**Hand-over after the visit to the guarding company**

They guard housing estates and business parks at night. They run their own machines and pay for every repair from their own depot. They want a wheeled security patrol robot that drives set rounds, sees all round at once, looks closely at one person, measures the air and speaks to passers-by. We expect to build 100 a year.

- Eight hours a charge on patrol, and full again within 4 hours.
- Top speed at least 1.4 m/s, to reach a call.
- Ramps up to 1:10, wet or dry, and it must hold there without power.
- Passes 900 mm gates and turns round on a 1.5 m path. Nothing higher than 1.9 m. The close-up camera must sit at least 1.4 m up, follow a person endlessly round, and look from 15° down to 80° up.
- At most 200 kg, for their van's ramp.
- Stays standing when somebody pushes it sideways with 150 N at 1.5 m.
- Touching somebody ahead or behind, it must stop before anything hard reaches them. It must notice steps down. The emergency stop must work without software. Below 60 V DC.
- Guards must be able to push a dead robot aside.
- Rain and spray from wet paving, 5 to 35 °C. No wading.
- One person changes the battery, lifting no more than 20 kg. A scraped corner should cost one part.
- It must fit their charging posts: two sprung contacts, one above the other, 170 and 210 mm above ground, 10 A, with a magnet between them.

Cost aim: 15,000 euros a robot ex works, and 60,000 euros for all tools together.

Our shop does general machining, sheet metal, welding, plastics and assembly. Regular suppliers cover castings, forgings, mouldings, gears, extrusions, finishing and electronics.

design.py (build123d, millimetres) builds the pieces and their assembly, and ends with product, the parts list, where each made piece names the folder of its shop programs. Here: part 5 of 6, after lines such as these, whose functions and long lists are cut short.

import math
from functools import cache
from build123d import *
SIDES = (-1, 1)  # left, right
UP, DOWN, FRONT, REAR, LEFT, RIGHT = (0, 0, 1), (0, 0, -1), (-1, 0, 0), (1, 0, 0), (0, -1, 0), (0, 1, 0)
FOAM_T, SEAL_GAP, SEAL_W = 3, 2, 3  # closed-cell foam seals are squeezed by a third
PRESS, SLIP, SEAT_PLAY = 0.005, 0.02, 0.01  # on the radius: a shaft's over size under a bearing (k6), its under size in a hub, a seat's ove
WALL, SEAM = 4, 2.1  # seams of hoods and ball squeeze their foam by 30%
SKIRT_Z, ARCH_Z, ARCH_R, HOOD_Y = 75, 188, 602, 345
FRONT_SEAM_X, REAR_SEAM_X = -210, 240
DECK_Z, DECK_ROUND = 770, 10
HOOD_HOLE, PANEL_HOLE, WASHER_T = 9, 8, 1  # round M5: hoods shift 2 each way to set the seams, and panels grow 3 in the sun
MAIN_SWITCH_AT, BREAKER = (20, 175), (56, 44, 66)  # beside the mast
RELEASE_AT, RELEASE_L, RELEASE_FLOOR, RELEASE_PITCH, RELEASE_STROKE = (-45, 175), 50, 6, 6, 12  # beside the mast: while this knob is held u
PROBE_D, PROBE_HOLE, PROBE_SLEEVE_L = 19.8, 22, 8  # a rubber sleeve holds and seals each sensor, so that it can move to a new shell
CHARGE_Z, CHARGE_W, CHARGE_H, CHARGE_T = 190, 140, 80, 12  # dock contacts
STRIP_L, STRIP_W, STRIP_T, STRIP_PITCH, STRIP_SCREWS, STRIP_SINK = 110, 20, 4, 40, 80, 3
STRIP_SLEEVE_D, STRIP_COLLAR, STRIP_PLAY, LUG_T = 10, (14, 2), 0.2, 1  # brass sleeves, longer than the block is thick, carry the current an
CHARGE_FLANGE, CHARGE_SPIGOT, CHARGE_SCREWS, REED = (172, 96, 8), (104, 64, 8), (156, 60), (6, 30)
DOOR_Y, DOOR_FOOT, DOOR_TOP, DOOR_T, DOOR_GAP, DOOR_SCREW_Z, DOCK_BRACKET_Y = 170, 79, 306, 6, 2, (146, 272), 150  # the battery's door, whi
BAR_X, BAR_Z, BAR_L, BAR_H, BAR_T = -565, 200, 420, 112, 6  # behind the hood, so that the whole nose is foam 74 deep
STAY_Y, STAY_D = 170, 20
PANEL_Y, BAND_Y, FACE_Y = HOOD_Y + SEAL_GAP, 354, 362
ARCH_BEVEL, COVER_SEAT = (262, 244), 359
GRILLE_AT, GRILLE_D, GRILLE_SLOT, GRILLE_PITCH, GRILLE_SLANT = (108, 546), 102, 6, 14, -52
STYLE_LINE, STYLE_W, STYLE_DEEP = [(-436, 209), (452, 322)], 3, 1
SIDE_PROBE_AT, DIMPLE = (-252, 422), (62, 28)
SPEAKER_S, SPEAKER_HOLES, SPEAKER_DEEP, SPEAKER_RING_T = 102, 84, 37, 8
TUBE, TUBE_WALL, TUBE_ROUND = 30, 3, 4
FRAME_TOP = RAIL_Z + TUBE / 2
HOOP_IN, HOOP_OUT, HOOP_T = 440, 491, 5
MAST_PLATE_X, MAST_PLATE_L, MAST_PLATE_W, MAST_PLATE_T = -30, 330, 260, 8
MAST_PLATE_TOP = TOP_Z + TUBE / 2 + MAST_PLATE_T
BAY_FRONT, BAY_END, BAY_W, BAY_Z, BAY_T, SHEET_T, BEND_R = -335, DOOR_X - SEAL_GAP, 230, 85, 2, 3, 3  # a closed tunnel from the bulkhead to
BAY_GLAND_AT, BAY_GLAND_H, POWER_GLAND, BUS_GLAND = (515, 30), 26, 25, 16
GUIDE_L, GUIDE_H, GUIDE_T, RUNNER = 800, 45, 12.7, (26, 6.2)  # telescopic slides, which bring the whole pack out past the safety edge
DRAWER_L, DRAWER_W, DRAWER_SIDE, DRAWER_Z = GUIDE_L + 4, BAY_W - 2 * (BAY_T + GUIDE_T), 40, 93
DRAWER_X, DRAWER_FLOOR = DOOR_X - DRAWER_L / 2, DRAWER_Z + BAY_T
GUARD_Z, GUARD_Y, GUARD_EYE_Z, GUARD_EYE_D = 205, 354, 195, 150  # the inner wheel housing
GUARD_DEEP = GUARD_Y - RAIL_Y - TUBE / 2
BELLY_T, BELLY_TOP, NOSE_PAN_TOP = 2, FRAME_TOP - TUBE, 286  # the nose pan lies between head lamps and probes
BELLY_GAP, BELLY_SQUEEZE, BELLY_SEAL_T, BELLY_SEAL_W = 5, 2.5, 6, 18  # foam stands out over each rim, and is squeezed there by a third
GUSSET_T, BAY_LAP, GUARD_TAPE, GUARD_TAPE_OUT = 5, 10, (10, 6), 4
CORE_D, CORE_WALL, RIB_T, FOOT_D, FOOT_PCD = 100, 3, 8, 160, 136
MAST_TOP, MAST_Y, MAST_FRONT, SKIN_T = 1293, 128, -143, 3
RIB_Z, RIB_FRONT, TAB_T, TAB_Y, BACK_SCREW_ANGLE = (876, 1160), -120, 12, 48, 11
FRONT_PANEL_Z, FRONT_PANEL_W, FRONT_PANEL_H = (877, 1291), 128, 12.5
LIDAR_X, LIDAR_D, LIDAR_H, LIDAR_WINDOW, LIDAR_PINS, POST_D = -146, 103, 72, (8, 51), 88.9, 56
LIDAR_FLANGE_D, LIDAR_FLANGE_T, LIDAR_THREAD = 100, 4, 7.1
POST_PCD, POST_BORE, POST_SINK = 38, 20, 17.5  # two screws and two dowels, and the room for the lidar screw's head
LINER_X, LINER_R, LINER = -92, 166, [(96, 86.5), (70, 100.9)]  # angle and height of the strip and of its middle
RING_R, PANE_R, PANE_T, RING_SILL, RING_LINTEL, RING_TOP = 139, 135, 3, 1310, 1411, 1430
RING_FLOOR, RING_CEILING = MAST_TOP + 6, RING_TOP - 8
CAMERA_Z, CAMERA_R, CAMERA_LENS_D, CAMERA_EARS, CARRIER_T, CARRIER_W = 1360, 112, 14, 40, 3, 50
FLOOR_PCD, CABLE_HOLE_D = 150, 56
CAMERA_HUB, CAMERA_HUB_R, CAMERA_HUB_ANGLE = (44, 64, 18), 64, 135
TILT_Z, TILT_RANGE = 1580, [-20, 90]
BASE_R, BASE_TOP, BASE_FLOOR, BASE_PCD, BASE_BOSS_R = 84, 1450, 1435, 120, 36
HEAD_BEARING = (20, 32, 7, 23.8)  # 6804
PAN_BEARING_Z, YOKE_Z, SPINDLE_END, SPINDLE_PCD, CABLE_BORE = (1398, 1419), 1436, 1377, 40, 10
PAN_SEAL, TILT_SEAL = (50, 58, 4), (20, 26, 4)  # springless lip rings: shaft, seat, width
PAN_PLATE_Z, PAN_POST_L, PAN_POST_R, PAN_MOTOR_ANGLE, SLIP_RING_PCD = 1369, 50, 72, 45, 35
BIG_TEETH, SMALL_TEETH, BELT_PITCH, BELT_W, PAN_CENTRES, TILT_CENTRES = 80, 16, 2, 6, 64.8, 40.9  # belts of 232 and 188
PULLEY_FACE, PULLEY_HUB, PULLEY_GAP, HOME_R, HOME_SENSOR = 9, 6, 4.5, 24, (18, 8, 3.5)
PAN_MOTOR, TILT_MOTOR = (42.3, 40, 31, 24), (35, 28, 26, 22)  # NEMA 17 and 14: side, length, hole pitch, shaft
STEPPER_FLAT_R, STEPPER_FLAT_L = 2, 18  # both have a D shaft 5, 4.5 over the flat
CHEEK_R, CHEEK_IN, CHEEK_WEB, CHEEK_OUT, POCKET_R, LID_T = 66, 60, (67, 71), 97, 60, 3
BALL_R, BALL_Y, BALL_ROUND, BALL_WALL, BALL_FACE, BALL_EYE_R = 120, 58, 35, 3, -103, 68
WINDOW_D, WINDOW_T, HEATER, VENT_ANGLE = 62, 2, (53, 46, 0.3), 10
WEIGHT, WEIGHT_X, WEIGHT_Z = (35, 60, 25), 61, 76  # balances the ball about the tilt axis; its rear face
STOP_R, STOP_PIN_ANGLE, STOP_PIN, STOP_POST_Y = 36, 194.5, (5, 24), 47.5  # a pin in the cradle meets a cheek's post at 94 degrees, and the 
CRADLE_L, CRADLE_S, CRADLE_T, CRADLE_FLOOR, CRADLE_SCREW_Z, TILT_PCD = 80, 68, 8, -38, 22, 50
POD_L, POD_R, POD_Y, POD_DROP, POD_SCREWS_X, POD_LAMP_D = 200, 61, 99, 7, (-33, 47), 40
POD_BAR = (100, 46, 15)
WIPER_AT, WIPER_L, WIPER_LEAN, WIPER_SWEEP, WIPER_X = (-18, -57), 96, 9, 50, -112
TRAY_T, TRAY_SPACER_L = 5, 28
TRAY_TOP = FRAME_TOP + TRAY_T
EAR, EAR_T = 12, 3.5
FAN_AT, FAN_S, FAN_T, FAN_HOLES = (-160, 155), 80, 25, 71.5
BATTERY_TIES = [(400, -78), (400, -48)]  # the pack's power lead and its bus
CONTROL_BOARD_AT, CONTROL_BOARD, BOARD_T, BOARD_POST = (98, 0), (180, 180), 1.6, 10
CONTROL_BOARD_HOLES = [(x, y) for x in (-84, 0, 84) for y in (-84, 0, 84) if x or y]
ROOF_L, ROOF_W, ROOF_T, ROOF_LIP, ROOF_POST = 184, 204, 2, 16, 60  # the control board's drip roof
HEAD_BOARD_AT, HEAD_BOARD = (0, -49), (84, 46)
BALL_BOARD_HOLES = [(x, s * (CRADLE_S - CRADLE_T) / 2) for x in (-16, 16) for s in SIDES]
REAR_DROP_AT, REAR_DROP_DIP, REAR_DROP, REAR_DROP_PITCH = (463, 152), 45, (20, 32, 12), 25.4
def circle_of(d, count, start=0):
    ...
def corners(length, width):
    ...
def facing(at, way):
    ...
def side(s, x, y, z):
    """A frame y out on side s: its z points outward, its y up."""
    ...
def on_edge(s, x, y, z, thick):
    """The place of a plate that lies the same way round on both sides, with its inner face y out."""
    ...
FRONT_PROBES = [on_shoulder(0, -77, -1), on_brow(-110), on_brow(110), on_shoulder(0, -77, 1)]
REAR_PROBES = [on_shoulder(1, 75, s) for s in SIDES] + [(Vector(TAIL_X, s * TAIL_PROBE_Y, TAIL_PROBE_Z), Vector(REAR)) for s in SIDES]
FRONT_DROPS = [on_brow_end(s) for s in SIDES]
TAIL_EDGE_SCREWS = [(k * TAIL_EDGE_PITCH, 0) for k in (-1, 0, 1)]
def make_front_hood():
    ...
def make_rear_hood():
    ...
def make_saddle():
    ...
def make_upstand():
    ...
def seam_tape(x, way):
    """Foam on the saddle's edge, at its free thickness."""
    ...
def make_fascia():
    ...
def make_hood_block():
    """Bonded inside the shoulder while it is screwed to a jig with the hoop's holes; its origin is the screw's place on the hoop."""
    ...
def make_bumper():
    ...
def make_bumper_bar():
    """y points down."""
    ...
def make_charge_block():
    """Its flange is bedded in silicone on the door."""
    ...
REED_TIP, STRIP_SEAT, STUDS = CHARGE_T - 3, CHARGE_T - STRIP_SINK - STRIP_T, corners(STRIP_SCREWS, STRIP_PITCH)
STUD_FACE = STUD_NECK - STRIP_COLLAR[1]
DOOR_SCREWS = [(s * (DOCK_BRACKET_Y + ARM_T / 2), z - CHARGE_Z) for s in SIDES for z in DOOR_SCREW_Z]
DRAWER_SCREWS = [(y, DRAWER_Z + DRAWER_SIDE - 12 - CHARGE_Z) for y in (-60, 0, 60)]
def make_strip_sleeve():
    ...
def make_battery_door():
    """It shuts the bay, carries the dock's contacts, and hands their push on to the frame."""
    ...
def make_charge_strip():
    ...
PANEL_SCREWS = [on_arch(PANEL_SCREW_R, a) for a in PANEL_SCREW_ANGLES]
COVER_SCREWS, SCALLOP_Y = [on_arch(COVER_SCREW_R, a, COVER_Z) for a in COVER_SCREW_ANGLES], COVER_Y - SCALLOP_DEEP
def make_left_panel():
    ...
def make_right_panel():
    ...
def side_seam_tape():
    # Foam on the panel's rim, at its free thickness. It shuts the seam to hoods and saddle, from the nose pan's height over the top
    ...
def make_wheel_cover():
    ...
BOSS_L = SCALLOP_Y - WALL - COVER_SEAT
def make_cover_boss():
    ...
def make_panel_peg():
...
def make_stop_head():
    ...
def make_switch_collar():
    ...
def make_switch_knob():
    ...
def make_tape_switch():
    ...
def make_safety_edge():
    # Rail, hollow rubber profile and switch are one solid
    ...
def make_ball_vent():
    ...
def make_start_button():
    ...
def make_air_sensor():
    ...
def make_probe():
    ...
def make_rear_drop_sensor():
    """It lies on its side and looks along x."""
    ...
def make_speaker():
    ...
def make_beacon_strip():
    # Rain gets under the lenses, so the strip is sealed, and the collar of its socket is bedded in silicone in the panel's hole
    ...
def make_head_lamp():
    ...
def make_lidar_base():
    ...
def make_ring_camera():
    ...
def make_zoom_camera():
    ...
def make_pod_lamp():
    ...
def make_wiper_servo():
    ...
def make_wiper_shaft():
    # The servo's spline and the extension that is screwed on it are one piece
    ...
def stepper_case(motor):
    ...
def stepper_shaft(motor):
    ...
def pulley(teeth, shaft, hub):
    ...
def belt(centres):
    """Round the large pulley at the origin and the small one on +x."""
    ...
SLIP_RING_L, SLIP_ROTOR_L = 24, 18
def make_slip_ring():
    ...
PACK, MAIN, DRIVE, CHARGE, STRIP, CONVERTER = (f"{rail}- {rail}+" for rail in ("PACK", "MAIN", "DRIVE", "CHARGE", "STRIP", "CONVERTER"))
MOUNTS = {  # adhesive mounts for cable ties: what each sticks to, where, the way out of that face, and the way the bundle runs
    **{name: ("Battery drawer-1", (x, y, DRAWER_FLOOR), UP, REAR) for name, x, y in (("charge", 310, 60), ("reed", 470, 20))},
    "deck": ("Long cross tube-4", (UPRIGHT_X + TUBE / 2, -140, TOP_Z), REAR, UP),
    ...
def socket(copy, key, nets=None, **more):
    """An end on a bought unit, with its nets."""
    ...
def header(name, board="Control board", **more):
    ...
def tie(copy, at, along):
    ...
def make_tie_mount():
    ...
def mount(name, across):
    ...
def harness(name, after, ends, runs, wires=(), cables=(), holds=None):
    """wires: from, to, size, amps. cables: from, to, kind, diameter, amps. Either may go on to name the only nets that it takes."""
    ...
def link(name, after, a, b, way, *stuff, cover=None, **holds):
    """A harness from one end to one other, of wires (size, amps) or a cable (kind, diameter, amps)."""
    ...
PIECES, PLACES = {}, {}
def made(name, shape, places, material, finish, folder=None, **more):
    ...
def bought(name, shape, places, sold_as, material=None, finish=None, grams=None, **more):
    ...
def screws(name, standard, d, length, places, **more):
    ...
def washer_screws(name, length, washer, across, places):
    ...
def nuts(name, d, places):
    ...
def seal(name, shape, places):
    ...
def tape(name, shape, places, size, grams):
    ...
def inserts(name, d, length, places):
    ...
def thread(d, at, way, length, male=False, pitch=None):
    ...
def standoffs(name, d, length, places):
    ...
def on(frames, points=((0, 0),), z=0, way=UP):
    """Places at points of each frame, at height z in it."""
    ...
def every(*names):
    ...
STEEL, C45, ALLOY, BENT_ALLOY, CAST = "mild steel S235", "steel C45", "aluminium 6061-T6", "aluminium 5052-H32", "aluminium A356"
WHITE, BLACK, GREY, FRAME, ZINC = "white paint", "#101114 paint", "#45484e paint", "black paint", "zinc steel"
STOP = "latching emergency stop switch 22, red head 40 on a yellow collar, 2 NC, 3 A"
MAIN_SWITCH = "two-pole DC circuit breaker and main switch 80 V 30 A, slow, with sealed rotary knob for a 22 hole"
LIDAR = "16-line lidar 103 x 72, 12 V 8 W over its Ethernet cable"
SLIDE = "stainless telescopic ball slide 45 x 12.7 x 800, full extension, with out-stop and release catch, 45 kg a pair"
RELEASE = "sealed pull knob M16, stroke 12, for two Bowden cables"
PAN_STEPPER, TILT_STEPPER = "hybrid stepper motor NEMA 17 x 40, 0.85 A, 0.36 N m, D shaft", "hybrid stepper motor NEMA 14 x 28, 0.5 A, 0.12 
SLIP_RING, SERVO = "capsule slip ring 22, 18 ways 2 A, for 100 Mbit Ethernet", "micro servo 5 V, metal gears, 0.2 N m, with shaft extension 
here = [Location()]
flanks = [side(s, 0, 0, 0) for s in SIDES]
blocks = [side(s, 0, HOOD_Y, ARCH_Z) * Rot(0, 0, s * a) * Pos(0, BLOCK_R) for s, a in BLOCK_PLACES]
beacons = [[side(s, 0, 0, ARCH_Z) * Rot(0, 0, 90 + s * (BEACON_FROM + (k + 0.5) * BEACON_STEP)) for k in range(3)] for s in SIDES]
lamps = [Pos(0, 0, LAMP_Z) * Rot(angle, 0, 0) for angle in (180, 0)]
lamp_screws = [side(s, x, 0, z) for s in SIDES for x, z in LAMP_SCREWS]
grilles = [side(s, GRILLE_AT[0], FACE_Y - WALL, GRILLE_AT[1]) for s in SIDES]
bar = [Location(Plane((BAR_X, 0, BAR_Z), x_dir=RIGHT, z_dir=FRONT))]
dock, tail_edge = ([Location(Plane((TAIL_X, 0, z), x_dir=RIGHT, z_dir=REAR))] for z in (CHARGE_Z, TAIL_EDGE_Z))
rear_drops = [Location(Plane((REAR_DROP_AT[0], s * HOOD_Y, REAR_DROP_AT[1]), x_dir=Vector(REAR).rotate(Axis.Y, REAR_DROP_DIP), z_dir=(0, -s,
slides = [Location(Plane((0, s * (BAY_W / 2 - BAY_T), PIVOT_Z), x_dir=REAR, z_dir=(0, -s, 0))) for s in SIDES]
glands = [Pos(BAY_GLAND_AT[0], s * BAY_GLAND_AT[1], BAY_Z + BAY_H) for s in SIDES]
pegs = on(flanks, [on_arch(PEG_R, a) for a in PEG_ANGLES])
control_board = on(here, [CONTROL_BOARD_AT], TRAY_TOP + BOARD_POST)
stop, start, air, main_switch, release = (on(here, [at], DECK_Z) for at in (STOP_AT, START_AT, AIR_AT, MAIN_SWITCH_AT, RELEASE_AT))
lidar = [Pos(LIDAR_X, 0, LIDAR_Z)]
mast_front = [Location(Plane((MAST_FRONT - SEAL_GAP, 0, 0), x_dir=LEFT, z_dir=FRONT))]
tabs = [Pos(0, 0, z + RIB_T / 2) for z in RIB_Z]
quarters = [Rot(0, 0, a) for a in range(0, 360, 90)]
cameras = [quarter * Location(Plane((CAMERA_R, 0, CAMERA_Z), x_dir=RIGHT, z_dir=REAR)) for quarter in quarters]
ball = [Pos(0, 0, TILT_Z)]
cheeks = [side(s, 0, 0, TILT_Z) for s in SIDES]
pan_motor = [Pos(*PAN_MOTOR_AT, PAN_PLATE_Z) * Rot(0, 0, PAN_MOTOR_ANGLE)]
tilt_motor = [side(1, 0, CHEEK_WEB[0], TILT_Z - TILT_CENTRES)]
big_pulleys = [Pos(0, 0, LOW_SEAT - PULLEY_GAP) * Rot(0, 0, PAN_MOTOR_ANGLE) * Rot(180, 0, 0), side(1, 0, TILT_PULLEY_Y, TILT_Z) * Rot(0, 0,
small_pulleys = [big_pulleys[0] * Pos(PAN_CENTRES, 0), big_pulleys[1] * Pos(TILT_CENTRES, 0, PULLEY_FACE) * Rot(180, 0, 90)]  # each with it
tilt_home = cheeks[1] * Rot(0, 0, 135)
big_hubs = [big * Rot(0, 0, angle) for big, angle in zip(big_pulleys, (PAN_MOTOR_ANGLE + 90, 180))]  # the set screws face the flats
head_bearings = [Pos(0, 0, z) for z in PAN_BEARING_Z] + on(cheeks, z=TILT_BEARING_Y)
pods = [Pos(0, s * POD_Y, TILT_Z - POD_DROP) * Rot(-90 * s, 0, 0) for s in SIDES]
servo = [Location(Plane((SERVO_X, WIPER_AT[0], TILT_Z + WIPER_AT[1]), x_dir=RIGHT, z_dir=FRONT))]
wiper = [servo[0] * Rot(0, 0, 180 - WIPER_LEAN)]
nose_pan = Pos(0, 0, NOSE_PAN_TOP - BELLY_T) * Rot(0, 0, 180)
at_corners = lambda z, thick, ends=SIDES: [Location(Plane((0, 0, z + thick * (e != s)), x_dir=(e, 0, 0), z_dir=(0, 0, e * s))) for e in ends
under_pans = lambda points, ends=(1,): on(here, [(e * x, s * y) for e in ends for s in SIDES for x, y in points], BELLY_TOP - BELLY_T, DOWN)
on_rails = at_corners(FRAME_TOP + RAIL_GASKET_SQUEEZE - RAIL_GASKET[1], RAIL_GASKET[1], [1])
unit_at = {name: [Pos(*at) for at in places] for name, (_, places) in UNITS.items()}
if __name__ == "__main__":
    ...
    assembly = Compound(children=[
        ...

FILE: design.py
        *made("Wheel guard", make_wheel_guard(), [side(-s, 0, -GUARD_Y, 0) for s in SIDES], "ABS", "black plastic"),  # Wheel guard
        *tape("Guard tape", guard_tape(), [side(s, 0, GUARD_Y + GUARD_TAPE_OUT, 0) for s in SIDES], "10 x 6", 3.5),  # Guard tape
        *washer_screws("Guard screw", 10, "steel", 15, on(flanks, GUARD_SCREWS, GUARD_Y - GUARD_DEEP + SKIN_T)),  # Guard screw

        *made("Nose pan", make_nose_pan(), [nose_pan], BENT_ALLOY, FRAME),  # Nose pan
        *seal("Nose gasket", make_nose_gasket(), on([nose_pan], z=BELLY_T)),  # Nose gasket
        *washer_screws("Nose pan screw", 10, "steel", 15, [nose_pan * facing((END_OUT + BELLY_T, y, z), REAR) for y, z in NOSE_PAN_SCREWS]),  # Nose pan screw

        *made("Side pan", make_side_pan(), at_corners(BELLY_TOP - BELLY_T, BELLY_T), BENT_ALLOY, FRAME),  # Side pan
        *seal("Side gasket", make_side_gasket(), at_corners(BELLY_TOP, BELLY_SEAL_T)),  # Side gasket
        *washer_screws("Side pan screw", 10, "steel", 15, under_pans(SIDE_PAN_SCREWS, SIDES)),  # Side pan screw
        *made("Tail pan", make_tail_pan(), at_corners(BELLY_TOP - BELLY_T, BELLY_T, [1]), BENT_ALLOY, FRAME),  # Tail pan
        *seal("Tail gasket", make_tail_gasket(), at_corners(BELLY_TOP, BELLY_SEAL_T, [1])),  # Tail gasket
        *washer_screws("Tail pan screw", 10, "steel", 15, under_pans(TAIL_PAN_SCREWS)),  # Tail pan screw
        *made("Left drive pan", make_left_drive_pan(), here, BENT_ALLOY, FRAME),  # Left drive pan
        *made("Right drive pan", make_right_drive_pan(), here, BENT_ALLOY, FRAME),  # Right drive pan
        *washer_screws("Drive pan screw", 10, "steel", 15, under_pans(DRIVE_PAN_SCREWS)),  # Drive pan screw
        *seal("Front rail gasket", make_front_rail_gasket(), on_rails),  # Front rail gasket
        *seal("Middle rail gasket", make_middle_rail_gasket(), on_rails),  # Middle rail gasket
        *seal("Rear rail gasket", make_rear_rail_gasket(), on_rails),  # Rear rail gasket

        *bought("Drawer guide", make_drawer_guide(), slides, SLIDE, "stainless steel 304", "stainless steel", 720, threads=[thread(5, (*at, 0), UP, 6) for at in GUIDE_SCREWS]),  # Drawer guide
        *bought("Drawer runner", make_drawer_runner(), slides, SLIDE, "stainless steel 304", "stainless steel", 250, threads=[thread(5, (*at, GUIDE_T), DOWN, RUNNER[1]) for at in RUNNER_SCREWS]),  # Drawer runner
        *washer_screws("Guide screw", 8, "bonded EPDM sealing", 15, on(slides, GUIDE_SCREWS, -BAY_T, DOWN)),  # Guide screw
        *screws("Runner screw", "ISO7380", 5, 8, on(slides, RUNNER_SCREWS, GUIDE_T + BAY_T)),  # Runner screw
        *made("Battery drawer", make_battery_drawer(), [Pos(DRAWER_X, 0, DRAWER_Z)], STEEL, ZINC),  # Battery drawer
        *bought("Battery", make_battery(), on(here, z=DRAWER_FLOOR), "LiFePO4 battery pack 48 V 36 Ah with BMS protection on CAN, thermistor, slow 40 A fuse, and a charge port with 15 A fuse and enable input", "steel", "#23406e paint", 19200),  # Battery
        *screws("Battery screw", "ISO4762", 5, 10, on(here, BATTERY_SCREWS, DRAWER_FLOOR + EAR_T)),  # Battery screw
        *bought("Battery nut", clinch_nut(5), on(here, BATTERY_SCREWS, DRAWER_Z, DOWN), "CLINCH M5"),  # Battery nut
        *screws("Drawer screw", "ISO7380", 5, 12, on(dock, DRAWER_SCREWS)),  # Drawer screw
        *bought("Drawer nut", clinch_nut(5), on(dock, DRAWER_SCREWS, -DOOR_T - BAY_T, DOWN), "CLINCH M5"),  # Drawer nut
        *bought("Charge diode", boxed_unit("Charge diode"), unit_at["Charge diode"], "potted ideal-diode module 100 V 30 A with a bleed resistor across its input", "aluminium", "black paint", 110),  # Charge diode
        *screws("Diode screw", "ISO4762", 4, 8, on(here, unit_screws(DRAWER_FLOOR), DRAWER_FLOOR + EAR_T)),  # Diode screw
        *bought("Diode nut", clinch_nut(4), on(here, unit_screws(DRAWER_FLOOR), DRAWER_Z, DOWN), "CLINCH M4"),  # Diode nut
        *bought("Power gland", cable_gland(POWER_GLAND, 13), glands[:1], "cable gland M25 x 1.5, IP68, with an insert for two wires 6.5", "PA6", "black plastic", 17, threads=[thread(POWER_GLAND, (0, 0, 0), DOWN, 9, True, 1.5)]),  # Power gland
        *bought("Bus gland", cable_gland(BUS_GLAND, 4.3), glands[1:], "cable gland M16 x 1.5, IP68, for a cable 4 to 8", "PA6", "black plastic", 8, threads=[thread(BUS_GLAND, (0, 0, 0), DOWN, 9, True, 1.5)]),  # Bus gland
        *bought("Gland nut", ring(33, POWER_GLAND, 6), on(glands[:1], z=-BAY_T, way=DOWN), "panel nut M25 x 1.5", "PA6", "grey plastic", 3, threads=[thread(POWER_GLAND, (0, 0, 0), UP, 6, pitch=1.5)]),  # Gland nut
        *bought("Bus gland nut", ring(22, BUS_GLAND, 5), on(glands[1:], z=-BAY_T, way=DOWN), "panel nut M16 x 1.5", "PA6", "grey plastic", 2, threads=[thread(BUS_GLAND, (0, 0, 0), UP, 5, pitch=1.5)]),  # Bus gland nut
        *made("Equipment plate", make_equipment_plate(), on(here, z=FRAME_TOP), ALLOY, "aluminium"),  # Equipment plate
        *screws("Plate screw", "ISO4762", 6, 45, on(here, TRAY_BOLTS, TRAY_TOP)),  # Plate screw
        *bought("Plate spacer", ring(10, 6.4, TRAY_SPACER_L), on(here, TRAY_BOLTS, FRAME_TOP - TUBE_WALL, DOWN), "spacer sleeve 10 x 6.4 x 28", "steel", ZINC, 10),  # Plate spacer
        *nuts("Plate nut", 6, on(here, TRAY_BOLTS, FRAME_TOP - TUBE_WALL - TRAY_SPACER_L, DOWN)),  # Plate nut
        *bought("Navigation computer", boxed_unit("Navigation computer", 13), unit_at["Navigation computer"], "passively cooled computer 12 V 30 W with CAN and audio amplifier", "aluminium", "dark grey paint", 1900),  # Navigation computer
        *bought("Video computer", boxed_unit("Video computer", 13), unit_at["Video computer"], "passively cooled video analysis computer 12 V 25 W", "aluminium", "aluminium", 1900),  # Video computer
        *bought("Router", boxed_unit("Router"), unit_at["Router"], "4G and Wi-Fi router with inner antennas, satellite receiver and Ethernet switch with one powered port, 12 V 6 W", "ABS", "#2f4f7f plastic", 650),  # Router
        *bought("Converter", boxed_unit("Converter", 6), unit_at["Converter"], "DC-DC converter 48 V to 12 V 240 W with input fuse", "aluminium", "aluminium", 500),  # Converter
        *bought("Servo driver", make_servo_driver(), unit_at["Servo driver"], "servo driver 48 V, 15 A rated, 30 A peak, CAN, with safe torque off, soft start, braking chopper and resistor, and a brake output fed from outside", "aluminium", "black paint", 520),  # Servo driver
        *bought("Safety relay", boxed_unit("Safety relay"), unit_at["Safety relay"], "safety relay 12 V 2 W for a two-channel stop button with watched start and two 8k2 edges with automatic restart, outputs 3 A", "PA6", "yellow plastic", 240),  # Safety relay
        *bought("Contactor", boxed_unit("Contactor"), unit_at["Contactor"], "two-pole DC contactor 60 V 40 A with twin terminals and a mirror contact, coil 12 V 3 W", "PA6", "grey plastic", 380),  # Contactor
        *bought("Fuse block", make_fuse_block(), unit_at["Fuse block"], "blade fuse block 80 V with two feeds and minus bars, fuses 20 A, 20 A and 7.5 A", "PA6", "black plastic", 190),  # Fuse block
        *bought("Satellite antenna", boxed_unit("Satellite antenna"), unit_at["Satellite antenna"], "active GNSS antenna with SMA socket", "ABS", "black plastic", 90),  # Satellite antenna
        *bought("Inertial unit", boxed_unit("Inertial unit"), unit_at["Inertial unit"], "inertial sensor with compass, USB, 5 V 0.5 W", "aluminium", "orange paint", 80),  # Inertial unit
        *screws("Unit screw", "ISO4762", 4, 8, on(here, unit_screws(TRAY_TOP), TRAY_TOP + EAR_T)),  # Unit screw
        *screws("Upper unit screw", "ISO4762", 4, 8, on(here, unit_screws(MAST_PLATE_TOP), MAST_PLATE_TOP + EAR_T)),  # Upper unit screw
        *bought("Fan", make_fan(), on(here, FANS, TRAY_TOP), "fan 80 x 25 with guard and filter, 12 V 1.5 W", "PBT-GF30", "black plastic", 90),  # Fan
        *screws("Fan screw", "ISO4762", 4, 30, on(here, FAN_SCREWS, TRAY_TOP + FAN_T)),  # Fan screw
        *made("Control board", make_control_board(), control_board, "FR4", "green"),  # Control board
        *standoffs("Board post", 3, BOARD_POST, on(here, CONTROL_BOARD_POSTS, TRAY_TOP)),  # Board post
        *screws("Board screw", "ISO4762", 3, 6, on(control_board, [at for at in CONTROL_BOARD_HOLES if at not in ROOF_HOLES], BOARD_T)),  # Board screw
        *standoffs("Roof post", 3, ROOF_POST, on(control_board, ROOF_HOLES, BOARD_T)),  # Roof post
        *made("Board roof", make_board_roof(), on(control_board, z=BOARD_T + ROOF_POST + ROOF_T, way=DOWN), BENT_ALLOY, "aluminium"),  # Board roof
        *screws("Roof screw", "ISO4762", 3, 8, on(control_board, ROOF_HOLES, BOARD_T + ROOF_POST + ROOF_T)),  # Roof screw
        *bought("Rear drop sensor", make_rear_drop_sensor(), rear_drops, "optical distance sensor 32 x 20 x 12, IP67, range 1 m, 12 V 0.4 W, RS-485", "ABS", "black plastic", 12,
                threads=[thread(3, (x, y, 0), UP, REAR_DROP[2]) for x, y in REAR_DROP_SCREWS]),  # Rear drop sensor
        *screws("Drop sensor screw", "ISO4762", 3, 12, on(rear_drops, REAR_DROP_SCREWS, -HOOP_T, DOWN)),  # Drop sensor screw

        *made("Front hood", make_front_hood(), here, "ABS", WHITE),  # Front hood
        *made("Saddle", make_saddle(), here, "ABS", WHITE),  # Saddle
        *made("Upstand", make_upstand(), on(here, z=DECK_Z - WALL), "ABS", "white plastic"),  # Upstand
        *made("Rear hood", make_rear_hood(), here, "ABS", WHITE),  # Rear hood
        *tape("Front seam tape", seam_tape(FRONT_SEAM_X, -1), here, "4 x 3", 1.5),  # Front seam tape
        *tape("Rear seam tape", seam_tape(REAR_SEAM_X, 1), here, "4 x 3, cut to length", 1.5),  # Rear seam tape
        *made("Hood block", make_hood_block(), blocks, "ABS", "white plastic"),  # Hood block
        *inserts("Hood insert", 5, 8, blocks),  # Hood insert
        *washer_screws("Hood screw", 16, "steel", 15, on(blocks, z=HOOP_T)),  # Hood screw
        *made("Fascia", make_fascia(), here, "ABS", BLACK),  # Fascia
        *made("Bumper bar", make_bumper_bar(), bar, STEEL, FRAME),  # Bumper bar
        *screws("Bumper screw", "ISO7380", 8, 16, on(bar, [(-STAY_Y, 0), (STAY_Y, 0)], BAR_T)),  # Bumper screw
        *bought("Tape switch", make_tape_switch(), here, "sealed safety tape switch 360 x 14 with 8k2 end resistor and M8 socket", "PVC", "black plastic", 33),  # Tape switch
        *made("Bumper", make_bumper(), here, "foam", "#2b2c30 plastic"),  # Bumper
        *bought("Safety edge", make_safety_edge(), tail_edge, "rubber safety edge 25 x 38 x 380 on its rail, IP67, trips in 5, overtravel 20, with 8k2 end resistor and M8 socket", "rubber EPDM", "black rubber", 290,
                threads=[thread(5, (*at, 0), UP, 6) for at in TAIL_EDGE_SCREWS]),  # Safety edge
        *washer_screws("Edge screw", 10, "steel", 15, on(tail_edge, TAIL_EDGE_SCREWS, -WALL, DOWN)),  # Edge screw
        *bought("Hood probe", make_probe(), [facing(at, out) for at, out in FRONT_PROBES + REAR_PROBES], "ultrasonic sensor 20, white, 12 V 0.2 W, RS-485", "ABS", "light grey plastic", 12),  # Hood probe
        *bought("Drop sensor", make_probe(), [facing(at, out) for at, out in FRONT_DROPS], "optical distance sensor 20, IP67, range 4 m, 12 V 0.4 W, RS-485", "ABS", "light grey plastic", 12),  # Drop sensor
        *made("Battery door", make_battery_door(), on(dock, z=-DOOR_T), ALLOY, WHITE),  # Battery door
        *screws("Door screw", "ISO7380", 5, 16, on(dock, DOOR_SCREWS)),  # Door screw
        *seal("Door gasket", make_door_gasket(), on(dock, [(0, BAY_Z + BAY_H / 2 - CHARGE_Z)], -DOOR_T - FOAM_T)),  # Door gasket
        *made("Charge block", make_charge_block(), dock, "PA12", "black plastic"),  # Charge block
        *screws("Charge block screw", "ISO7380", 4, 16, on(dock, corners(*CHARGE_SCREWS), CHARGE_FLANGE[2])),  # Charge block screw
        *bought("Dock sensor", ring(REED[0], 0, REED[1]), on(dock, z=REED_TIP, way=DOWN), "potted reed switch 6 x 30, 0.5 A", "ABS", "black plastic", 2),  # Dock sensor
        *made("Charge strip", make_charge_strip(), on(dock, [(0, s * STRIP_PITCH / 2) for s in SIDES], STRIP_SEAT), "copper", "nickel"),  # Charge strip
        *made("Strip sleeve", make_strip_sleeve(), on(dock, STUDS), "brass C360", "nickel"),  # Strip sleeve
        *screws("Strip screw", "ISO10642", 4, 30, on(dock, STUDS, STRIP_SEAT + STRIP_T)),  # Strip screw
        *bought("Strip washer", ring(9, 4.3, WASHER_T), on(dock, STUDS[:2], STUD_FACE, DOWN) + on(dock, STUDS[2:], STUD_FACE - LUG_T, DOWN),
                "conical spring washer DIN 6796 M4, pressed flat", "stainless steel 304", "stainless steel", 0.4),  # Strip washer
        *nuts("Strip nut", 4, on(PLACES["Strip washer"][:2], z=WASHER_T)),  # Strip nut
        *nuts("Terminal nut", 4, on(PLACES["Strip washer"][2:], z=WASHER_T)),  # Terminal nut
        *bought("Stop collar", make_stop_collar(), stop, STOP, "PA6", "yellow plastic", 14, threads=[thread(22, (0, 0, 0), DOWN, 13, True, 1.5)]),  # Stop collar
        *bought("Stop head", make_stop_head(), stop, STOP, "PA6", "red plastic", 14),  # Stop head
        *bought("Stop contacts", block(30, 38, 34, 2), on(stop, z=-47), STOP, "PA6", "grey plastic", 28),  # Stop contacts
        *bought("Start button", make_start_button(), start, "push button 22 mm, green, momentary, 1 NO", "PA6", "#0f7a55 plastic", 20, threads=[thread(22, (0, 0, 0), DOWN, 32, True, 1.5)]),  # Start button
        *bought("Switch collar", make_switch_collar(), main_switch, MAIN_SWITCH, "PA6", "black plastic", 14, threads=[thread(22, (0, 0, 0), DOWN, 13, True, 1.5)]),  # Switch collar
        *bought("Switch knob", make_switch_knob(), main_switch, MAIN_SWITCH, "PA6", "dark grey plastic", 10),  # Switch knob
        *bought("Breaker", block(*BREAKER, 4), on(main_switch, z=-13 - BREAKER[2]), MAIN_SWITCH, "PA6", "light grey plastic", 240),  # Breaker
        *bought("Button nut", ring(29, 22, 6), on(stop + start + main_switch, z=-WALL, way=DOWN), "panel nut M22 x 1.5", "PA6", "grey plastic", 4, threads=[thread(22, (0, 0, 0), UP, 6, pitch=1.5)]),  # Button nut
        *bought("Air sensor", make_air_sensor(), air, "air quality sensor probe M16, 12 V 0.5 W, RS-485", "PA6", "dark grey plastic", 25, threads=[thread(16, (0, 0, 0), DOWN, 40, True, 1.5)]),  # Air sensor
        *bought("Air sensor nut", ring(22, 16, 5), on(air, z=-WALL, way=DOWN), "panel nut M16 x 1.5", "PA6", "grey plastic", 2, threads=[thread(16, (0, 0, 0), UP, 5, pitch=1.5)]),  # Air sensor nut
        *bought("Release collar", make_release_collar(), release, RELEASE, "PA6", "black plastic", 12, threads=[thread(16, (0, 0, 0), DOWN, RELEASE_L, True, 1.5)]),  # Release collar
        *bought("Release knob", make_release_knob(), release, RELEASE, "PA6", "yellow plastic", 14),  # Release knob
        *bought("Release nut", ring(22, 16, 5), on(release, z=-WALL, way=DOWN), "panel nut M16 x 1.5", "PA6", "grey plastic", 2, threads=[thread(16, (0, 0, 0), UP, 5, pitch=1.5)]),  # Release nut

        *made("Left panel", make_left_panel(), flanks[:1], "ABS", BLACK),  # Left panel
        *made("Right panel", make_right_panel(), flanks[1:], "ABS", BLACK),  # Right panel
        *tape("Side seam tape", side_seam_tape(), flanks, "4 x 3", 3),  # Side seam tape
        *washer_screws("Panel screw", 12, "nylon", 12, [side(s, x, BAND_Y, z) for s in SIDES for x, z in PANEL_SCREWS]),  # Panel screw
        *made("Panel peg", make_panel_peg(), on(pegs, z=FACE_Y - WALL, way=DOWN), "ABS", "black plastic"),  # Panel peg
        *bought("Peg grommet", make_peg_grommet(), on(pegs, z=HOOD_Y), "push-in rubber grommet 8 x 12 x 5 with one flange", "rubber", "black rubber", 0.9),  # Peg grommet
        *made("Wheel cover", make_wheel_cover(), flanks, "ABS", GREY),  # Wheel cover
        *made("Cover boss", make_cover_boss(), on(flanks, COVER_SCREWS, COVER_SEAT), "ABS", "black plastic"),  # Cover boss
        *inserts("Cover insert", 5, 8, on(PLACES["Cover boss"], z=BOSS_L)),  # Cover insert
        *screws("Cover screw", "ISO7380", 5, 12, on(flanks, COVER_SCREWS, SCALLOP_Y)),  # Cover screw
        *bought("Side probe", make_probe(), [side(s, SIDE_PROBE_AT[0], FACE_Y - STYLE_DEEP, SIDE_PROBE_AT[1]) for s in SIDES], "ultrasonic sensor 20, black, 12 V 0.2 W, RS-485", "ABS", "black plastic", 12),  # Side probe
        *bought("Probe sleeve", ring(PROBE_HOLE, PROBE_D, PROBE_SLEEVE_L, -PROBE_SLEEVE_L), PLACES["Hood probe"] + PLACES["Drop sensor"] + PLACES["Side probe"],
                "rubber sleeve 19.8 x 22 x 8", "rubber", "black rubber", 0.7),  # Probe sleeve
        *bought("Speaker mesh", ring(GRILLE_D + 1, 0, 0.5), on(grilles, way=DOWN), "stainless wire mesh disc 103", "stainless steel 304", "light grey paint", 8),  # Speaker mesh
        *made("Speaker ring", make_speaker_ring(), on(grilles, way=DOWN), "ABS", "black plastic"),  # Speaker ring
        *bought("Speaker", make_speaker(), on(grilles, z=-SPEAKER_RING_T, way=DOWN), "weatherproof loudspeaker 102 square, 8 ohm, 15 W peak", "steel", "black paint", 330),  # Speaker
        *screws("Speaker screw", "TAPPING", 3.5, 8, on(grilles, corners(SPEAKER_HOLES, SPEAKER_HOLES), -SPEAKER_RING_T - 1, DOWN)),  # Speaker screw
        *bought("Beacon strip", make_beacon_strip(), on([b[1] for b in beacons], z=BAND_Y), "LED arc strip, blue and red, self-flashing, IP67, with its socket potted in a round collar, 12 V 3 W", "FR4", "white plastic", 10),  # Beacon strip
        *made("Blue lens", make_beacon_lens(), [b[0] for b in beacons], "PC", "#1c35c8 plastic", "beacon_lens"),  # Blue lens
        *made("Red lens", make_beacon_lens(), [place for b in beacons for place in b[1:]], "PC", "#c8172b plastic", "beacon_lens"),  # Red lens
        *made("Lamp housing", make_lamp_housing(), lamps, "PA12", BLACK, inside="#b9bcc0 paint"),  # Lamp housing
        *bought("Head lamp", make_head_lamp(), [lamp * Location(Plane(LAMP_MIDDLE - LAMP_SLANT * 14, x_dir=(1, 1, 0), z_dir=LAMP_SLANT)) for lamp in lamps], "LED lamp module, white, IP67, 12 V 2 W, with M8 socket", "aluminium", "aluminium", 27),  # Head lamp
        *made("Lamp lens", make_lamp_lens(), lamps, "acrylic", "clear"),  # Lamp lens
        *inserts("Lamp insert", 4, 6, on(lamp_screws, z=HOOD_Y + HOOP_T, way=DOWN)),  # Lamp insert
        *screws("Lamp screw", "ISO4762", 4, 10, on(lamp_screws, z=HOOD_Y, way=DOWN)),  # Lamp screw

        *made("Mast foot", make_mast_foot(), on(here, z=MAST_PLATE_TOP), ALLOY, WHITE),  # Mast foot
        *made("Mast tube", make_mast_tube(), on(here, z=MAST_PLATE_TOP + RIB_T), ALLOY, WHITE),  # Mast tube
        *made("Mast rib", make_mast_rib(), [Pos(0, 0, z) for z in RIB_Z], ALLOY, WHITE),  # Mast rib
        *made("Mast cap", make_mast_cap(), on(here, z=MAST_TOP - RIB_T), ALLOY, WHITE),  # Mast cap
        *bought("Mast dowel", ring(6, 0, 16), on(here, PLATE_DOWELS, MAST_PLATE_TOP - MAST_PLATE_T), "ISO2338 6x16"),  # Mast dowel
        *screws("Mast screw", "ISO4762", 8, 16, on(here, FOOT_SCREWS, MAST_PLATE_TOP + RIB_T)),  # Mast screw
        *made("Lidar post", make_lidar_post(), on(lidar, z=-LIDAR_POST_L), ALLOY, "aluminium"),  # Lidar post
        *screws("Post screw", "ISO4762", 6, 20, on(lidar, POST_SCREWS, -LIDAR_POST_L - MAST_PLATE_T, DOWN)),  # Post screw
        *bought("Lidar pin", ring(4, 2.4, 8), on(lidar, [(0, s * LIDAR_PINS / 2) for s in SIDES], -LIDAR_FLANGE_T), "spring pin ISO 8752 4 x 8", "stainless steel 304", "stainless steel", 0.5),  # Lidar pin
        *seal("Lidar gasket", make_lidar_gasket(), [Pos(LIDAR_X, 0, DECK_Z)]),  # Lidar gasket
        *seal("Mast gasket", make_mast_gasket(), on(here, z=DECK_Z)),  # Mast gasket
        *bought("Lidar washer", ring(17, 6.4, 3), on(lidar, z=POST_SINK - LIDAR_POST_L, way=DOWN), "thick washer DIN 7349 6.4 x 17 x 3", "steel", ZINC, 4.6),  # Lidar washer
        *bought("Lidar base", make_lidar_base(), lidar, LIDAR, "aluminium", "#dfe3e6 paint", 260, threads=[thread(6.35, (0, 0, 0), UP, LIDAR_THREAD, pitch=1.27)]),  # Lidar base
        *bought("Lidar window", ring(LIDAR_D - 2, 0, LIDAR_WINDOW[1] - LIDAR_WINDOW[0], LIDAR_WINDOW[0]), lidar, LIDAR, "PC", "#0b2a44 plastic", 440),  # Lidar window
        *bought("Lidar top", ring(LIDAR_D, 0, LIDAR_H - LIDAR_WINDOW[1], LIDAR_WINDOW[1]), lidar, LIDAR, "aluminium", "#30343a paint", 130),  # Lidar top
        *bought("Lidar screw", screw("ISO4762", 6.35, 101.6), on(PLACES["Lidar washer"], z=3), "socket cap screw 1/4-20 UNC x 4", "steel", ZINC, 27, threads=[thread(6.35, (0, 0, -101.6), UP, 30, True, 1.27)]),  # Lidar screw
        *made("Visor", make_visor(), [VISOR_PLACE], "ABS", WHITE),  # Visor
        *made("Notch liner", make_notch_liner(), [Pos(LINER_X + LINER_R, 0, DECK_Z + SEAL_GAP) * Rot(0, 0, 180 - LINER[0][0] / 2)], "ABS", "#2c2d31 plastic"),  # Notch liner
        *bought("Liner grommet", make_cable_plug(), [facing((LINER_X, 0, DECK_Z + SEAL_GAP + LINER_HOLE_Z), FRONT)], "slit rubber grommet for a 19 hole and a 4.5 cable", "rubber", "black rubber", 1.5),  # Liner grommet
        *bought("Visor washer", ring(20, 4.3, 1.25), on(here, VISOR_SCREWS, RIB_Z[0] - SKIN_T, DOWN), "mudguard washer 4.3 x 20 x 1.25", "stainless steel 304", "stainless steel", 3),  # Visor washer
        *screws("Visor screw", "ISO7380", 4, 12, on(here, VISOR_SCREWS, RIB_Z[0] - SKIN_T - 1.25, DOWN)),  # Visor screw
        *made("Left cladding", make_left_cladding(), here, "ABS", WHITE),  # Left cladding
        *made("Right cladding", make_right_cladding(), here, "ABS", WHITE),  # Right cladding
        *tape("Mast seam tape", mast_seam_tape(), here, "3 x 3", 0.7),  # Mast seam tape
        *tape("Mast cap tape", mast_cap_tape(), on(here, z=MAST_TOP - RIB_T), "6 x 3", 2),  # Mast cap tape
        *made("Left tab", make_left_tab(), tabs, "ABS", "white plastic"),  # Left tab
        *made("Right tab", make_right_tab(), tabs, "ABS", "white plastic"),  # Right tab
        *screws("Tab screw", "ISO4762", 4, 20, [tab * facing((RIB_FRONT - TAB_T, s * TAB_Y, 0), FRONT) for s in SIDES for tab in tabs]),  # Tab screw
        *screws("Cladding screw", "ISO7380", 4, 12, [facing(*back_screw(s, 0, z + RIB_T / 2)) for s in SIDES for z in RIB_Z]),  # Cladding screw
        *made("Front panel", make_front_panel(), mast_front, "ABS", WHITE),  # Front panel
        *seal("Front gasket", make_front_gasket(), on(mast_front, z=-FOAM_T)),  # Front gasket
        *inserts("Tab insert", 4, 8, on(mast_front, FRONT_PANEL_SCREWS, FRONT_PANEL_H - SKIN_T)),  # Tab insert
        *screws("Front panel screw", "ISO7380", 4, 10, on(mast_front, FRONT_PANEL_SCREWS, FRONT_PANEL_H)),  # Front panel screw
        *bought("Microphone", ring(14, 0, 8), on(mast_front, [(0, MICROPHONE_Z)], FRONT_PANEL_H - SKIN_T, DOWN), "electret microphone 14, waterproof", "aluminium", "black plastic", 2),  # Microphone

        *made("Ring floor", make_ring_floor(), on(here, z=MAST_TOP), ALLOY, WHITE),  # Ring floor
        *made("Mullion", make_mullion(), [quarter * Rot(0, 0, 45) * Pos(MULLION_R, 0, RING_FLOOR) for quarter in quarters], ALLOY, "aluminium"),  # Mullion
        *screws("Sill screw", "ISO10642", 5, 16, on(here, MULLIONS, MAST_TOP, DOWN)),  # Sill screw
        *made("Camera carrier", make_camera_carrier(), on(here, z=RING_FLOOR), BENT_ALLOY, "aluminium"),  # Camera carrier
        *screws("Ring screw", "ISO4762", 6, 16, on(here, circle_of(FLOOR_PCD, 4), RING_FLOOR + CARRIER_T)),  # Ring screw
        *made("Ring pane", make_ring_pane(), [quarter * Pos(0, 0, RING_FLOOR + 0.5) * Rot(0, 0, -PANE_ANGLE / 2) for quarter in quarters], "acrylic", "#08080a plastic"),  # Ring pane
        *bought("Ring camera", make_ring_camera(), cameras, "wide-angle IP camera module 30 x 30, 12 V 1.5 W", "aluminium", "#3a3540 paint", 45),  # Ring camera
        *screws("Module screw", "ISO4762", 3, 5, on(cameras, [(s * CAMERA_EARS / 2, 0) for s in SIDES], -2, DOWN)),  # Module screw

        *bought("Camera hub", block(*CAMERA_HUB, 3), [Rot(0, 0, CAMERA_HUB_ANGLE) * Pos(CAMERA_HUB_R, 0, RING_FLOOR + CARRIER_T)], "embedded six-port Ethernet switch with power pass-through, 12 V 1 W", "aluminium", "dark grey paint", 45),  # Camera hub
        *made("Ring cap", make_ring_cap(), on(here, z=RING_LINTEL), ALLOY, WHITE),  # Ring cap
        *screws("Cap screw", "ISO10642", 5, 16, on(here, MULLIONS, RING_TOP)),  # Cap screw

        *made("Head base", make_head_base(), on(here, z=RING_TOP), ALLOY, WHITE),  # Head base
        *screws("Base screw", "ISO10642", 5, 12, on(here, circle_of(BASE_PCD, 4), BASE_FLOOR)),  # Base screw
        *bought("Head bearing inner", inner_ring(HEAD_BEARING), head_bearings, "BEARING 6804"),  # Head bearing inner
        *bought("Head bearing outer", outer_ring(HEAD_BEARING), head_bearings, "BEARING 6804"),  # Head bearing outer
        *made("Pan spindle", make_pan_spindle(), on(quarters[2:3], z=SPINDLE_END), ALLOY, "aluminium"),  # Pan spindle
        *made("Pulley spacer", make_pulley_spacer(), on(big_pulleys, z=-PULLEY_GAP), ALLOY, "aluminium"),  # Pulley spacer
        *bought("Large pulley", pulley(BIG_TEETH, HEAD_BEARING[0], 30), big_hubs, "timing pulley GT2, 80 teeth, 6 mm belt, bore 20", "aluminium", "aluminium", 48, threads=[thread(3, (HEAD_BEARING[0] / 2, 0, GRUB_Z), REAR, 5)]),  # Large pulley
        *bought("Small pulley", pulley(SMALL_TEETH, 5, 13), small_pulleys, "timing pulley GT2, 16 teeth, 6 mm belt, bore 5", "aluminium", "aluminium", 3.3, threads=[thread(3, (2.5, 0, GRUB_Z), REAR, 4)]),  # Small pulley
        *screws("Large pulley screw", "ISO4026", 3, 6, [hub * facing((FLAT_R + 6, 0, GRUB_Z), REAR) for hub in big_hubs]),  # Large pulley screw
        *screws("Small pulley screw", "ISO4026", 3, 4, [hub * facing((STEPPER_FLAT_R + 4, 0, GRUB_Z), REAR) for hub in small_pulleys]),  # Small pulley screw
        *bought("Pan belt", belt(PAN_CENTRES), on(big_pulleys[:1], z=PULLEY_FACE / 2), "timing belt round-tooth 2 mm, 6 wide, endless, 232 long, 116 teeth", "rubber", "black rubber", 1.7, flexible=True),  # Pan belt
        *bought("Tilt belt", belt(TILT_CENTRES), on(big_pulleys[1:], z=PULLEY_FACE / 2), "timing belt round-tooth 2 mm, 6 wide, endless, 188 long, 94 teeth", "rubber", "black rubber", 1.4, flexible=True),  # Tilt belt
        *bought("Pan magnet", ring(4, 0, 6), [Pos(-HOME_R, 0, LOW_SEAT - PULLEY_GAP - PULLEY_FACE - 6)], "MAGNET 4x6"),  # Pan magnet
        *bought("Tilt magnet", ring(4, 0, 2), [tilt_home * Pos(HOME_R, 0, TILT_PULLEY_Y - 2)], "MAGNET 4x2"),  # Tilt magnet
        *bought("Home sensor", block(*HOME_SENSOR), [quarters[2] * Pos(HOME_R + 5, 0, PAN_PLATE_Z + SHEET_T), tilt_home * Pos(HOME_R + 5, 0, CHEEK_WEB[1])], "Hall switch, flat, 3.3 V 5 mA", "PA6", "black plastic", 2),  # Home sensor
        *standoffs("Pan post", 4, PAN_POST_L, on(here, PAN_POSTS, RING_CEILING, DOWN)),  # Pan post
        *made("Pan plate", make_pan_plate(), on(here, z=PAN_PLATE_Z), BENT_ALLOY, "aluminium"),  # Pan plate
        *screws("Pan plate screw", "ISO4762", 4, 10, on(here, PAN_POSTS, PAN_PLATE_Z, DOWN)),  # Pan plate screw
        *bought("Pan motor", stepper_case(PAN_MOTOR), pan_motor, PAN_STEPPER, "steel", "black paint", 210, threads=[thread(3, (x, y, 0), DOWN, 5) for x, y in corners(PAN_MOTOR[2], PAN_MOTOR[2])]),  # Pan motor
        *bought("Pan motor shaft", stepper_shaft(PAN_MOTOR), pan_motor, PAN_STEPPER, "steel", "steel", 70),  # Pan motor shaft
        *screws("Pan motor screw", "ISO4762", 3, 6, on(here, PAN_MOTOR_SCREWS, PAN_PLATE_Z + SHEET_T)),  # Pan motor screw
        *bought("Slip ring", make_slip_ring(), on(here, z=PAN_PLATE_Z), SLIP_RING, "ABS", "black plastic", 22),  # Slip ring
        *bought("Slip ring rotor", ring(CABLE_BORE - 0.1, 0, SLIP_ROTOR_L + 10, -10), on(here, z=PAN_PLATE_Z), SLIP_RING, "ABS", "black plastic", 5),  # Slip ring rotor
        *screws("Slip ring screw", "ISO4762", 3, 6, on(here, SLIP_RING_SCREWS, PAN_PLATE_Z - 2.4, DOWN)),  # Slip ring screw
        *standoffs("Head board post", 3, BOARD_POST, on(here, HEAD_BOARD_POSTS, PAN_PLATE_Z, DOWN)),  # Head board post
        *made("Head board", make_head_board(), on(here, [HEAD_BOARD_AT], PAN_PLATE_Z - BOARD_POST, DOWN), "FR4", "green"),  # Head board
        *screws("Head board screw", "ISO4762", 3, 6, on(here, HEAD_BOARD_POSTS, PAN_PLATE_Z - BOARD_POST - BOARD_T, DOWN)),  # Head board screw

        *made("Yoke half", make_yoke_half(), [ball[0] * quarters[n] for n in (2, 0)], CAST, WHITE),  # Yoke half
        *bought("Yoke plug", ring(CABLE_BORE - 2 * SLIP, 0, YOKE_PLUG_T, YOKE_PLUG_IN), [half * facing(CABLE_WAY["at"], CABLE_WAY["along"]) for half in PLACES["Yoke half"]],
                "blanking disc 10 x 1", "aluminium", "aluminium", 0.2),  # Yoke plug
        *bought("Yoke screw", screw("ISO10642", 4, 20), on(here, circle_of(SPINDLE_PCD, 4, 45), YOKE_Z + YOKE_PAD), "countersunk sealing screw M4 x 20 with a rubber ring under its head",
                "stainless steel 304", "stainless steel", 2.2, threads=[thread(4, (0, 0, -20), UP, 17, male=True)]),  # Yoke screw
        *bought("Pan seal", lip_ring(PAN_SEAL), on(here, z=PAN_SEAL_Z), "springless shaft sealing ring G 50 x 58 x 4", "rubber NBR", "black rubber", 3),  # Pan seal
        *made("Eye ring", make_eye_ring(), on(cheeks, z=EYE_RING_Y), ALLOY, "aluminium"),  # Eye ring
        *made("Eye seal", make_eye_seal(), on(cheeks, z=EYE_SEAL_Y), "rubber EPDM", "black rubber"),  # Eye seal
        *seal("Lid gasket", make_lid_gasket(), on(cheeks, z=CHEEK_OUT - LID_T - SEAL_GAP)),  # Lid gasket
        *bought("Shaft seal", lip_ring(TILT_SEAL), on(cheeks, z=CHEEK_OUT - LID_T), "springless shaft sealing ring G 20 x 26 x 4", "rubber NBR", "black rubber", 1),  # Shaft seal
        *made("Tilt sleeve", make_tilt_sleeve(), on(cheeks, z=TILT_SLEEVE_Y), ALLOY, "aluminium"),  # Tilt sleeve
        *made("Tilt shaft", make_tilt_shaft(), on(cheeks, z=CRADLE_S / 2), ALLOY, "aluminium"),  # Tilt shaft
        *bought("Lead grommet", ring(8, 6.4, 6), [cheek * facing((0, 12, CRADLE_S / 2 + LAMP_LEAD_Y), LEFT) for cheek in cheeks], "rubber sleeve grommet 6.4 x 8 x 6", "rubber", "black rubber", 0.2),  # Lead grommet
        *made("Cradle", make_cradle(), ball, ALLOY, "aluminium"),  # Cradle
        *bought("Stop pin", ring(STOP_PIN[0], 0, STOP_PIN[1]), [facing((STOP_PIN_AT[0], STOP_PIN_END, TILT_Z + STOP_PIN_AT[1]), LEFT)], "ISO2338 5x24"),  # Stop pin
        *bought("Tilt dowel", ring(3, 0, 10), on(cheeks, TILT_DOWELS, CRADLE_S / 2 + 4, DOWN), "ISO2338 3x10"),  # Tilt dowel
        *screws("Tilt shaft screw", "ISO10642", 3, 10, on(cheeks, TILT_SCREWS, CRADLE_S / 2 + 4)),  # Tilt shaft screw
        *bought("Tilt motor", stepper_case(TILT_MOTOR), tilt_motor, TILT_STEPPER, "steel", "black paint", 110, threads=[thread(3, (x, y, 0), DOWN, 5) for x, y in corners(TILT_MOTOR[2], TILT_MOTOR[2])]),  # Tilt motor
        *bought("Tilt motor shaft", stepper_shaft(TILT_MOTOR), [tilt_motor[0] * quarters[2]], TILT_STEPPER, "steel", "steel", 20),  # Tilt motor shaft
        *screws("Tilt motor screw", "ISO7380", 3, 8, on(tilt_motor, corners(TILT_MOTOR[2], TILT_MOTOR[2]), CHEEK_WEB[1] - CHEEK_WEB[0])),  # Tilt motor screw
        *made("Cheek lid", make_cheek_lid(), on(cheeks, z=CHEEK_OUT - LID_T), BENT_ALLOY, WHITE),  # Cheek lid
        *screws("Lid screw", "ISO10642", 3, 8, on(cheeks, LID_SCREWS, CHEEK_OUT)),  # Lid screw
        *bought("Zoom camera", make_zoom_camera(), ball, "30x zoom IP camera block 50 x 55 x 130, 12 V 5 W", "aluminium", "black plastic", 340, threads=[thread(3, (x, y, CRADLE_FLOOR + CRADLE_T), UP, 6) for x, y in ZOOM_SCREWS]),  # Zoom camera
        *screws("Zoom screw", "ISO4762", 3, 12, on(ball, ZOOM_SCREWS, CRADLE_FLOOR, DOWN)),  # Zoom screw
        *made("Ball board", make_ball_board(), on(ball, z=CRADLE_FLOOR + CRADLE_S), "FR4", "green"),  # Ball board
        *screws("Ball board screw", "ISO4762", 3, 8, on(ball, BALL_BOARD_HOLES, CRADLE_FLOOR + CRADLE_S + BOARD_T)),  # Ball board screw
        *made("Ball front", make_ball_front(), ball, CAST, WHITE),  # Ball front
        *made("Ball back", make_ball_back(), ball, CAST, WHITE),  # Ball back
        *seal("Ball gasket", make_ball_gasket(), [Location(Plane((SEAM / 2, 0, TILT_Z), x_dir=(0, s, 0), z_dir=FRONT)) for s in SIDES]),  # Ball gasket
        *made("Counterweight", make_counterweight(), [Pos(WEIGHT_X, 0, TILT_Z + WEIGHT_Z)], STEEL, ZINC),  # Counterweight
        *screws("Weight screw", "ISO4762", 5, 45, [facing((WEIGHT_X - WEIGHT[0], y, TILT_Z + z), FRONT) for y, z in WEIGHT_SCREWS]),  # Weight screw
        *screws("Ball screw", "ISO4762", 3, 10, [facing((e * (CRADLE_L / 2 + 4), y, TILT_Z + z), (e, 0, 0)) for e in SIDES for y, z in BALL_SCREWS]),  # Ball screw
        *bought("Window", ring(WINDOW_D, 0, WINDOW_T), [Location(Plane((BALL_FACE, 0, TILT_Z), x_dir=RIGHT, z_dir=REAR))], "coated window glass, round, 62 x 2", "glass", "clear", 15),  # Window
        *bought("Window heater", ring(*HEATER), on(PLACES["Window"], z=WINDOW_T), "self-adhesive foil heater, ring 53 x 46, self-limiting, 12 V 2 W", "PET", "black plastic", 0.4),  # Window heater
        *bought("Ball vent", make_ball_vent(), [ball[0] * facing(VENT_OUT * BALL_R, VENT_OUT)], "screw-in membrane vent M6, IP67", "PA6", "black plastic", 0.6, threads=[thread(6, (0, 0, 0), DOWN, 6, male=True)]),  # Ball vent
        *bought("Wiper servo", make_wiper_servo(), servo, SERVO, "ABS", "black plastic", 12),  # Wiper servo
        *bought("Wiper shaft", make_wiper_shaft(), wiper, SERVO, "stainless steel 304", "stainless steel", 4),  # Wiper shaft
        *screws("Servo screw", "TAPPING", 2.2, 6.5, on(servo, [(x, 0) for x in SERVO_EARS], -2, DOWN)),  # Servo screw
        *made("Wiper arm", make_wiper_arm(), on(wiper, z=SERVO_X - WIPER_X), "stainless steel 304", BLACK),  # Wiper arm
        *seal("Wiper seal", make_wiper_seal(), on(servo, z=SERVO_X - BALL_FACE - BALL_WALL - SEAL_GAP)),  # Wiper seal
        *made("Wiper blade", make_wiper_blade(), [wiper[0] * Location(Plane((0, WIPER_L - BLADE_L - 2, SERVO_X - WIPER_X), x_dir=REAR, z_dir=RIGHT))], "rubber EPDM", "black rubber"),  # Wiper blade
        *made("Wiper cap", make_wiper_cap(), on(wiper, z=SERVO_X - WIPER_X + WIPER_T), ALLOY, WHITE),  # Wiper cap
        *screws("Wiper screw", "ISO4026", 4, 10, [PLACES["Wiper cap"][0] * facing((WIPER_FLAT + 10, 0, CAP_SCREW_Z), REAR)]),  # Wiper screw
        *made("Pod bar", make_pod_bar(), [on_edge(s, 0, POD_BAR_Y, TILT_Z, POD_BAR[2]) for s in SIDES], ALLOY, "aluminium"),  # Pod bar
        *screws("Pod bar screw", "ISO4026", 5, 6, [Pos(0, s * (POD_BAR_Y + POD_BAR[2] / 2), TILT_Z + FLAT_R + 6) for s in SIDES]),  # Pod bar screw
        *made("Pod", make_pod(), pods, CAST, WHITE),  # Pod
        *made("Pod back", make_pod_back(), [on_edge(s, 0, POD_Y, TILT_Z - POD_DROP, POD_BACK_T) for s in SIDES], BENT_ALLOY, WHITE),  # Pod back
        *screws("Pod screw", "ISO4762", 4, 50, on(pods, [(x, 0) for x in POD_SCREWS_X], POD_BAR_Y + POD_BAR[2] - POD_Y + 37)),  # Pod screw
        *bought("Pod lamp", make_pod_lamp(), [pod * facing((-POD_L / 2, 0, POD_LAMP_OUT), FRONT) for pod in pods], "infrared LED lamp 40, sealed, 12 V 2 W", "aluminium", "#1a1012 plastic", 55),  # Pod lamp
        *bought("Tie mount", make_tie_mount(), [Location(Plane(at, x_dir=along, z_dir=out)) for _, at, out, along in MOUNTS.values()], "adhesive cable tie mount 12.5", "PA6", "black plastic", 0.3),  # Tie mount
    ])

    # Rails
    #   PACK    48 V, from the pack's 40 A fuse in 10 mm2 to the main switch on the deck, a 30 A breaker: 3.5 A on patrol, 22 A at full power, 55 A for the seconds of a peak
    #   CHARGE  10 A in AWG14: dock strips (STRIP), charge diode, the pack's 15 A fuse. The diode keeps the pack's voltage off the strips; besides, the pack's charge port
    #           is off until the dock's magnet closes the reed switch on its enable input. The battery reports on CAN, J18
    #   MAIN    48 V in 6 mm2: main switch to the contactor's line side and on to the fuse block; from there CONVERTER, 3 A, fused 7.5 A
    #   DRIVE   48 V in 6 mm2: contactor to the fuse block; from there LEFT and RIGHT in AWG12 to the servo drivers, each 9.5 A, 26 A peak, fused 20 A
    #           With the contactor open, the drivers' choppers take what the motors give back
    #   +12V    converter to the control board, 11.5 A; fused there as NAV 4 A, VIDEO 4 A, NET 2 A (router, lidar), MAST 3 A, LAMP 2 A, SENSE 1 A, STOP 3 A
    #           On the head board, resettable fuses guard the fine wires: BALL 1.5 A (slip ring), HUB 1.1 A (ring cameras)
    #   SAFE    12 V, 1.5 A: from STOP through the safety relay, J17, to the contactor's coil and both brakes. Stop button, bumper or rear edge opens it and the drivers' STO line
    #           without any processor. It closes again 2 s after an edge is free, but after the stop button only by the start button; either way through the contactor's
    #           mirror contact, so not if that has welded. While it is open, the release knob lets the robot be pushed
    #   +3V3    regulators on control and head board, 0.1 A. +5V: ball board, 0.5 A, for the wiper
    # Loads and inputs
    #   Wheel motors and brakes: servo drivers, by the motor cables; encoders, by the encoder cables; CAN, STO and the brakes' supply: J11, J12
    #   Pan motor and home sensor: head board J3, J4. Tilt motor, its home sensor, wiper and pod lamps: head board J5, by slip ring and yoke harness
    #   The stepper drivers bear 1 A bare. Pan's is set to 0.65 A rms, 0.92 at the crest, which gives 1.37 N m at the joint; tilt's to 0.5 A rms. Window heater: ball board J6
    #   Front probes and drop sensors (RS-485), tape switch, head lamps, speakers: J13, J14, by the front harnesses. Rear probes, drop sensors, safety edge and beacons: J15, J16
    #   Stop, start and air sensor: J10, by the deck harness. Contactor: J9. Fans: J7, J8
    #   Cameras: camera hub, then the mast harness to the router. Lidar and antenna: router. Inertial unit and microphone: navigation computer
    # The three leads between ring and head lie in loops, so that they are plugged with the head lifted by 150
    # The pack's lead and bus hang in loops behind it, so that they are plugged with the drawer pulled right out
    # The slip ring's leads are threaded through each yoke half as it is set on, and are tied and plugged while cheeks and ball are still open
    ON_PLATE, ON_RAIL, BESIDE_BAR = TRAY_TOP + 3.5, FRAME_TOP + 3.5, TIE_BAR_Y - TIE_BAR_W / 2 - 4
    BENCH, OPEN, CLOSED, IN_HEAD, IN_BALL = "Board screw-4", "Air sensor nut-1", "Hood screw-16", "Head board screw-4", "Ball board screw-4"
    HEAVY, FINE, TRUNK = "AWG12 silicone", "AWG28 PTFE", "6 mm2 silicone"
    studs = {key: ({"on": f"Strip screw-{n}", "by": "ring M4", "at": tuple(PLACES["Strip washer"][n - 1].position + (LUG_T, 0, 0)), "out": RIGHT, "row": FRONT}, [net])
             for key, n, net in zip(("minus", "plus"), (3, 4), STRIP.split())}
    line_tie, load_tie = (tie("Mast plate-1", (*at, MAST_PLATE_TOP + 5), REAR) for at in POWER_TIES)
    pack_tie, bus_tie = (tie("Equipment plate-1", (*at, TRAY_TOP + lift), FRONT) for at, lift in zip(BATTERY_TIES, (6.6, 2.3)))
    pack_gland, bus_gland = ({"by": copy, "at": tuple(place.position + (0, 0, BAY_GLAND_H / 2)), "along": UP} for copy, place in zip(every("Power gland", "Bus gland"), glands))
    harnesses = [
        harness("battery lead", "Breaker-1", {"a": socket("Battery-1", "power"), "b": socket("Breaker-1", "line")},
                [["a", 600, (242, -55, 190), (248, -55, 125), (310, -52, 106), (470, -45, 106), (525, -38, 150), "gland"],
                 {"via": ["gland", 165, (492, -48, 362), (450, -74, 348), "plate", 135, (330, -78, 348), "low",
                          425, (285, -50, 460), (185, 66, 612), (142, 82, 668), "high", 135, (42, 88, 682), (10, 115, 704), "b"], "cover": "sleeve"}],  # over the plates' edges
                [("a", "b", "10 mm2 silicone", 22)], holds={"gland": pack_gland, "plate": pack_tie, "low": mount("pack", 13), "high": line_tie}),
        link("battery bus", "Breaker-1", socket("Battery-1", "data"), header("battery", fitted_in_place=True),
             [600, (220, -8, 190), (235, -12, 118), (310, -18, 102), (440, -14, 104), (490, -6, 140), (502, 22, 220), "gland", 180, (500, 8, 362), (455, -40, 346), "plate",
              285, (335, -46, 339), (305, -18, 342), (260, 8, 350), (205, 18, 378)],
             "3x0.25 twisted cable", 4.3, 0.05, gland=bus_gland, plate=bus_tie),
        link("contactor feed", "Breaker-1", socket("Breaker-1", "load"), socket("Contactor-1", "line"), [90, (42, 118, 692), "tie", 375, (142, 110, 668), (190, 92, 600), (246, 56, 470)],
             TRUNK, 22, cover="sleeve", tie=load_tie),
        link("main link", BENCH, socket("Contactor-1", "main"), socket("Fuse block-1", "main"), [125, (306, 55, 436)], TRUNK, 3),
        link("drive link", BENCH, socket("Contactor-1", "drive"), socket("Fuse block-1", "drive"), [125, (306, 79, 436)], TRUNK, 19),
        link("converter feed", BENCH, socket("Fuse block-1", "converter"), socket("Converter-1", "in"), [90, (360, 36, 415)], HEAVY, 3),
        link("board feed", BENCH, socket("Converter-1", "out"), header("supply"), [210, (320, -18, 412), (240, -16, 398), (190, -12, 395)], HEAVY, 11.5, cover="sleeve"),
        link("left driver feed", BENCH, socket("Fuse block-1", "left"), socket("Servo driver-1", "power", "LEFT- LEFT+"), [265, (400, 25, 412), (394, -50, 420), (388, -120, 424)], HEAVY, 9.5),
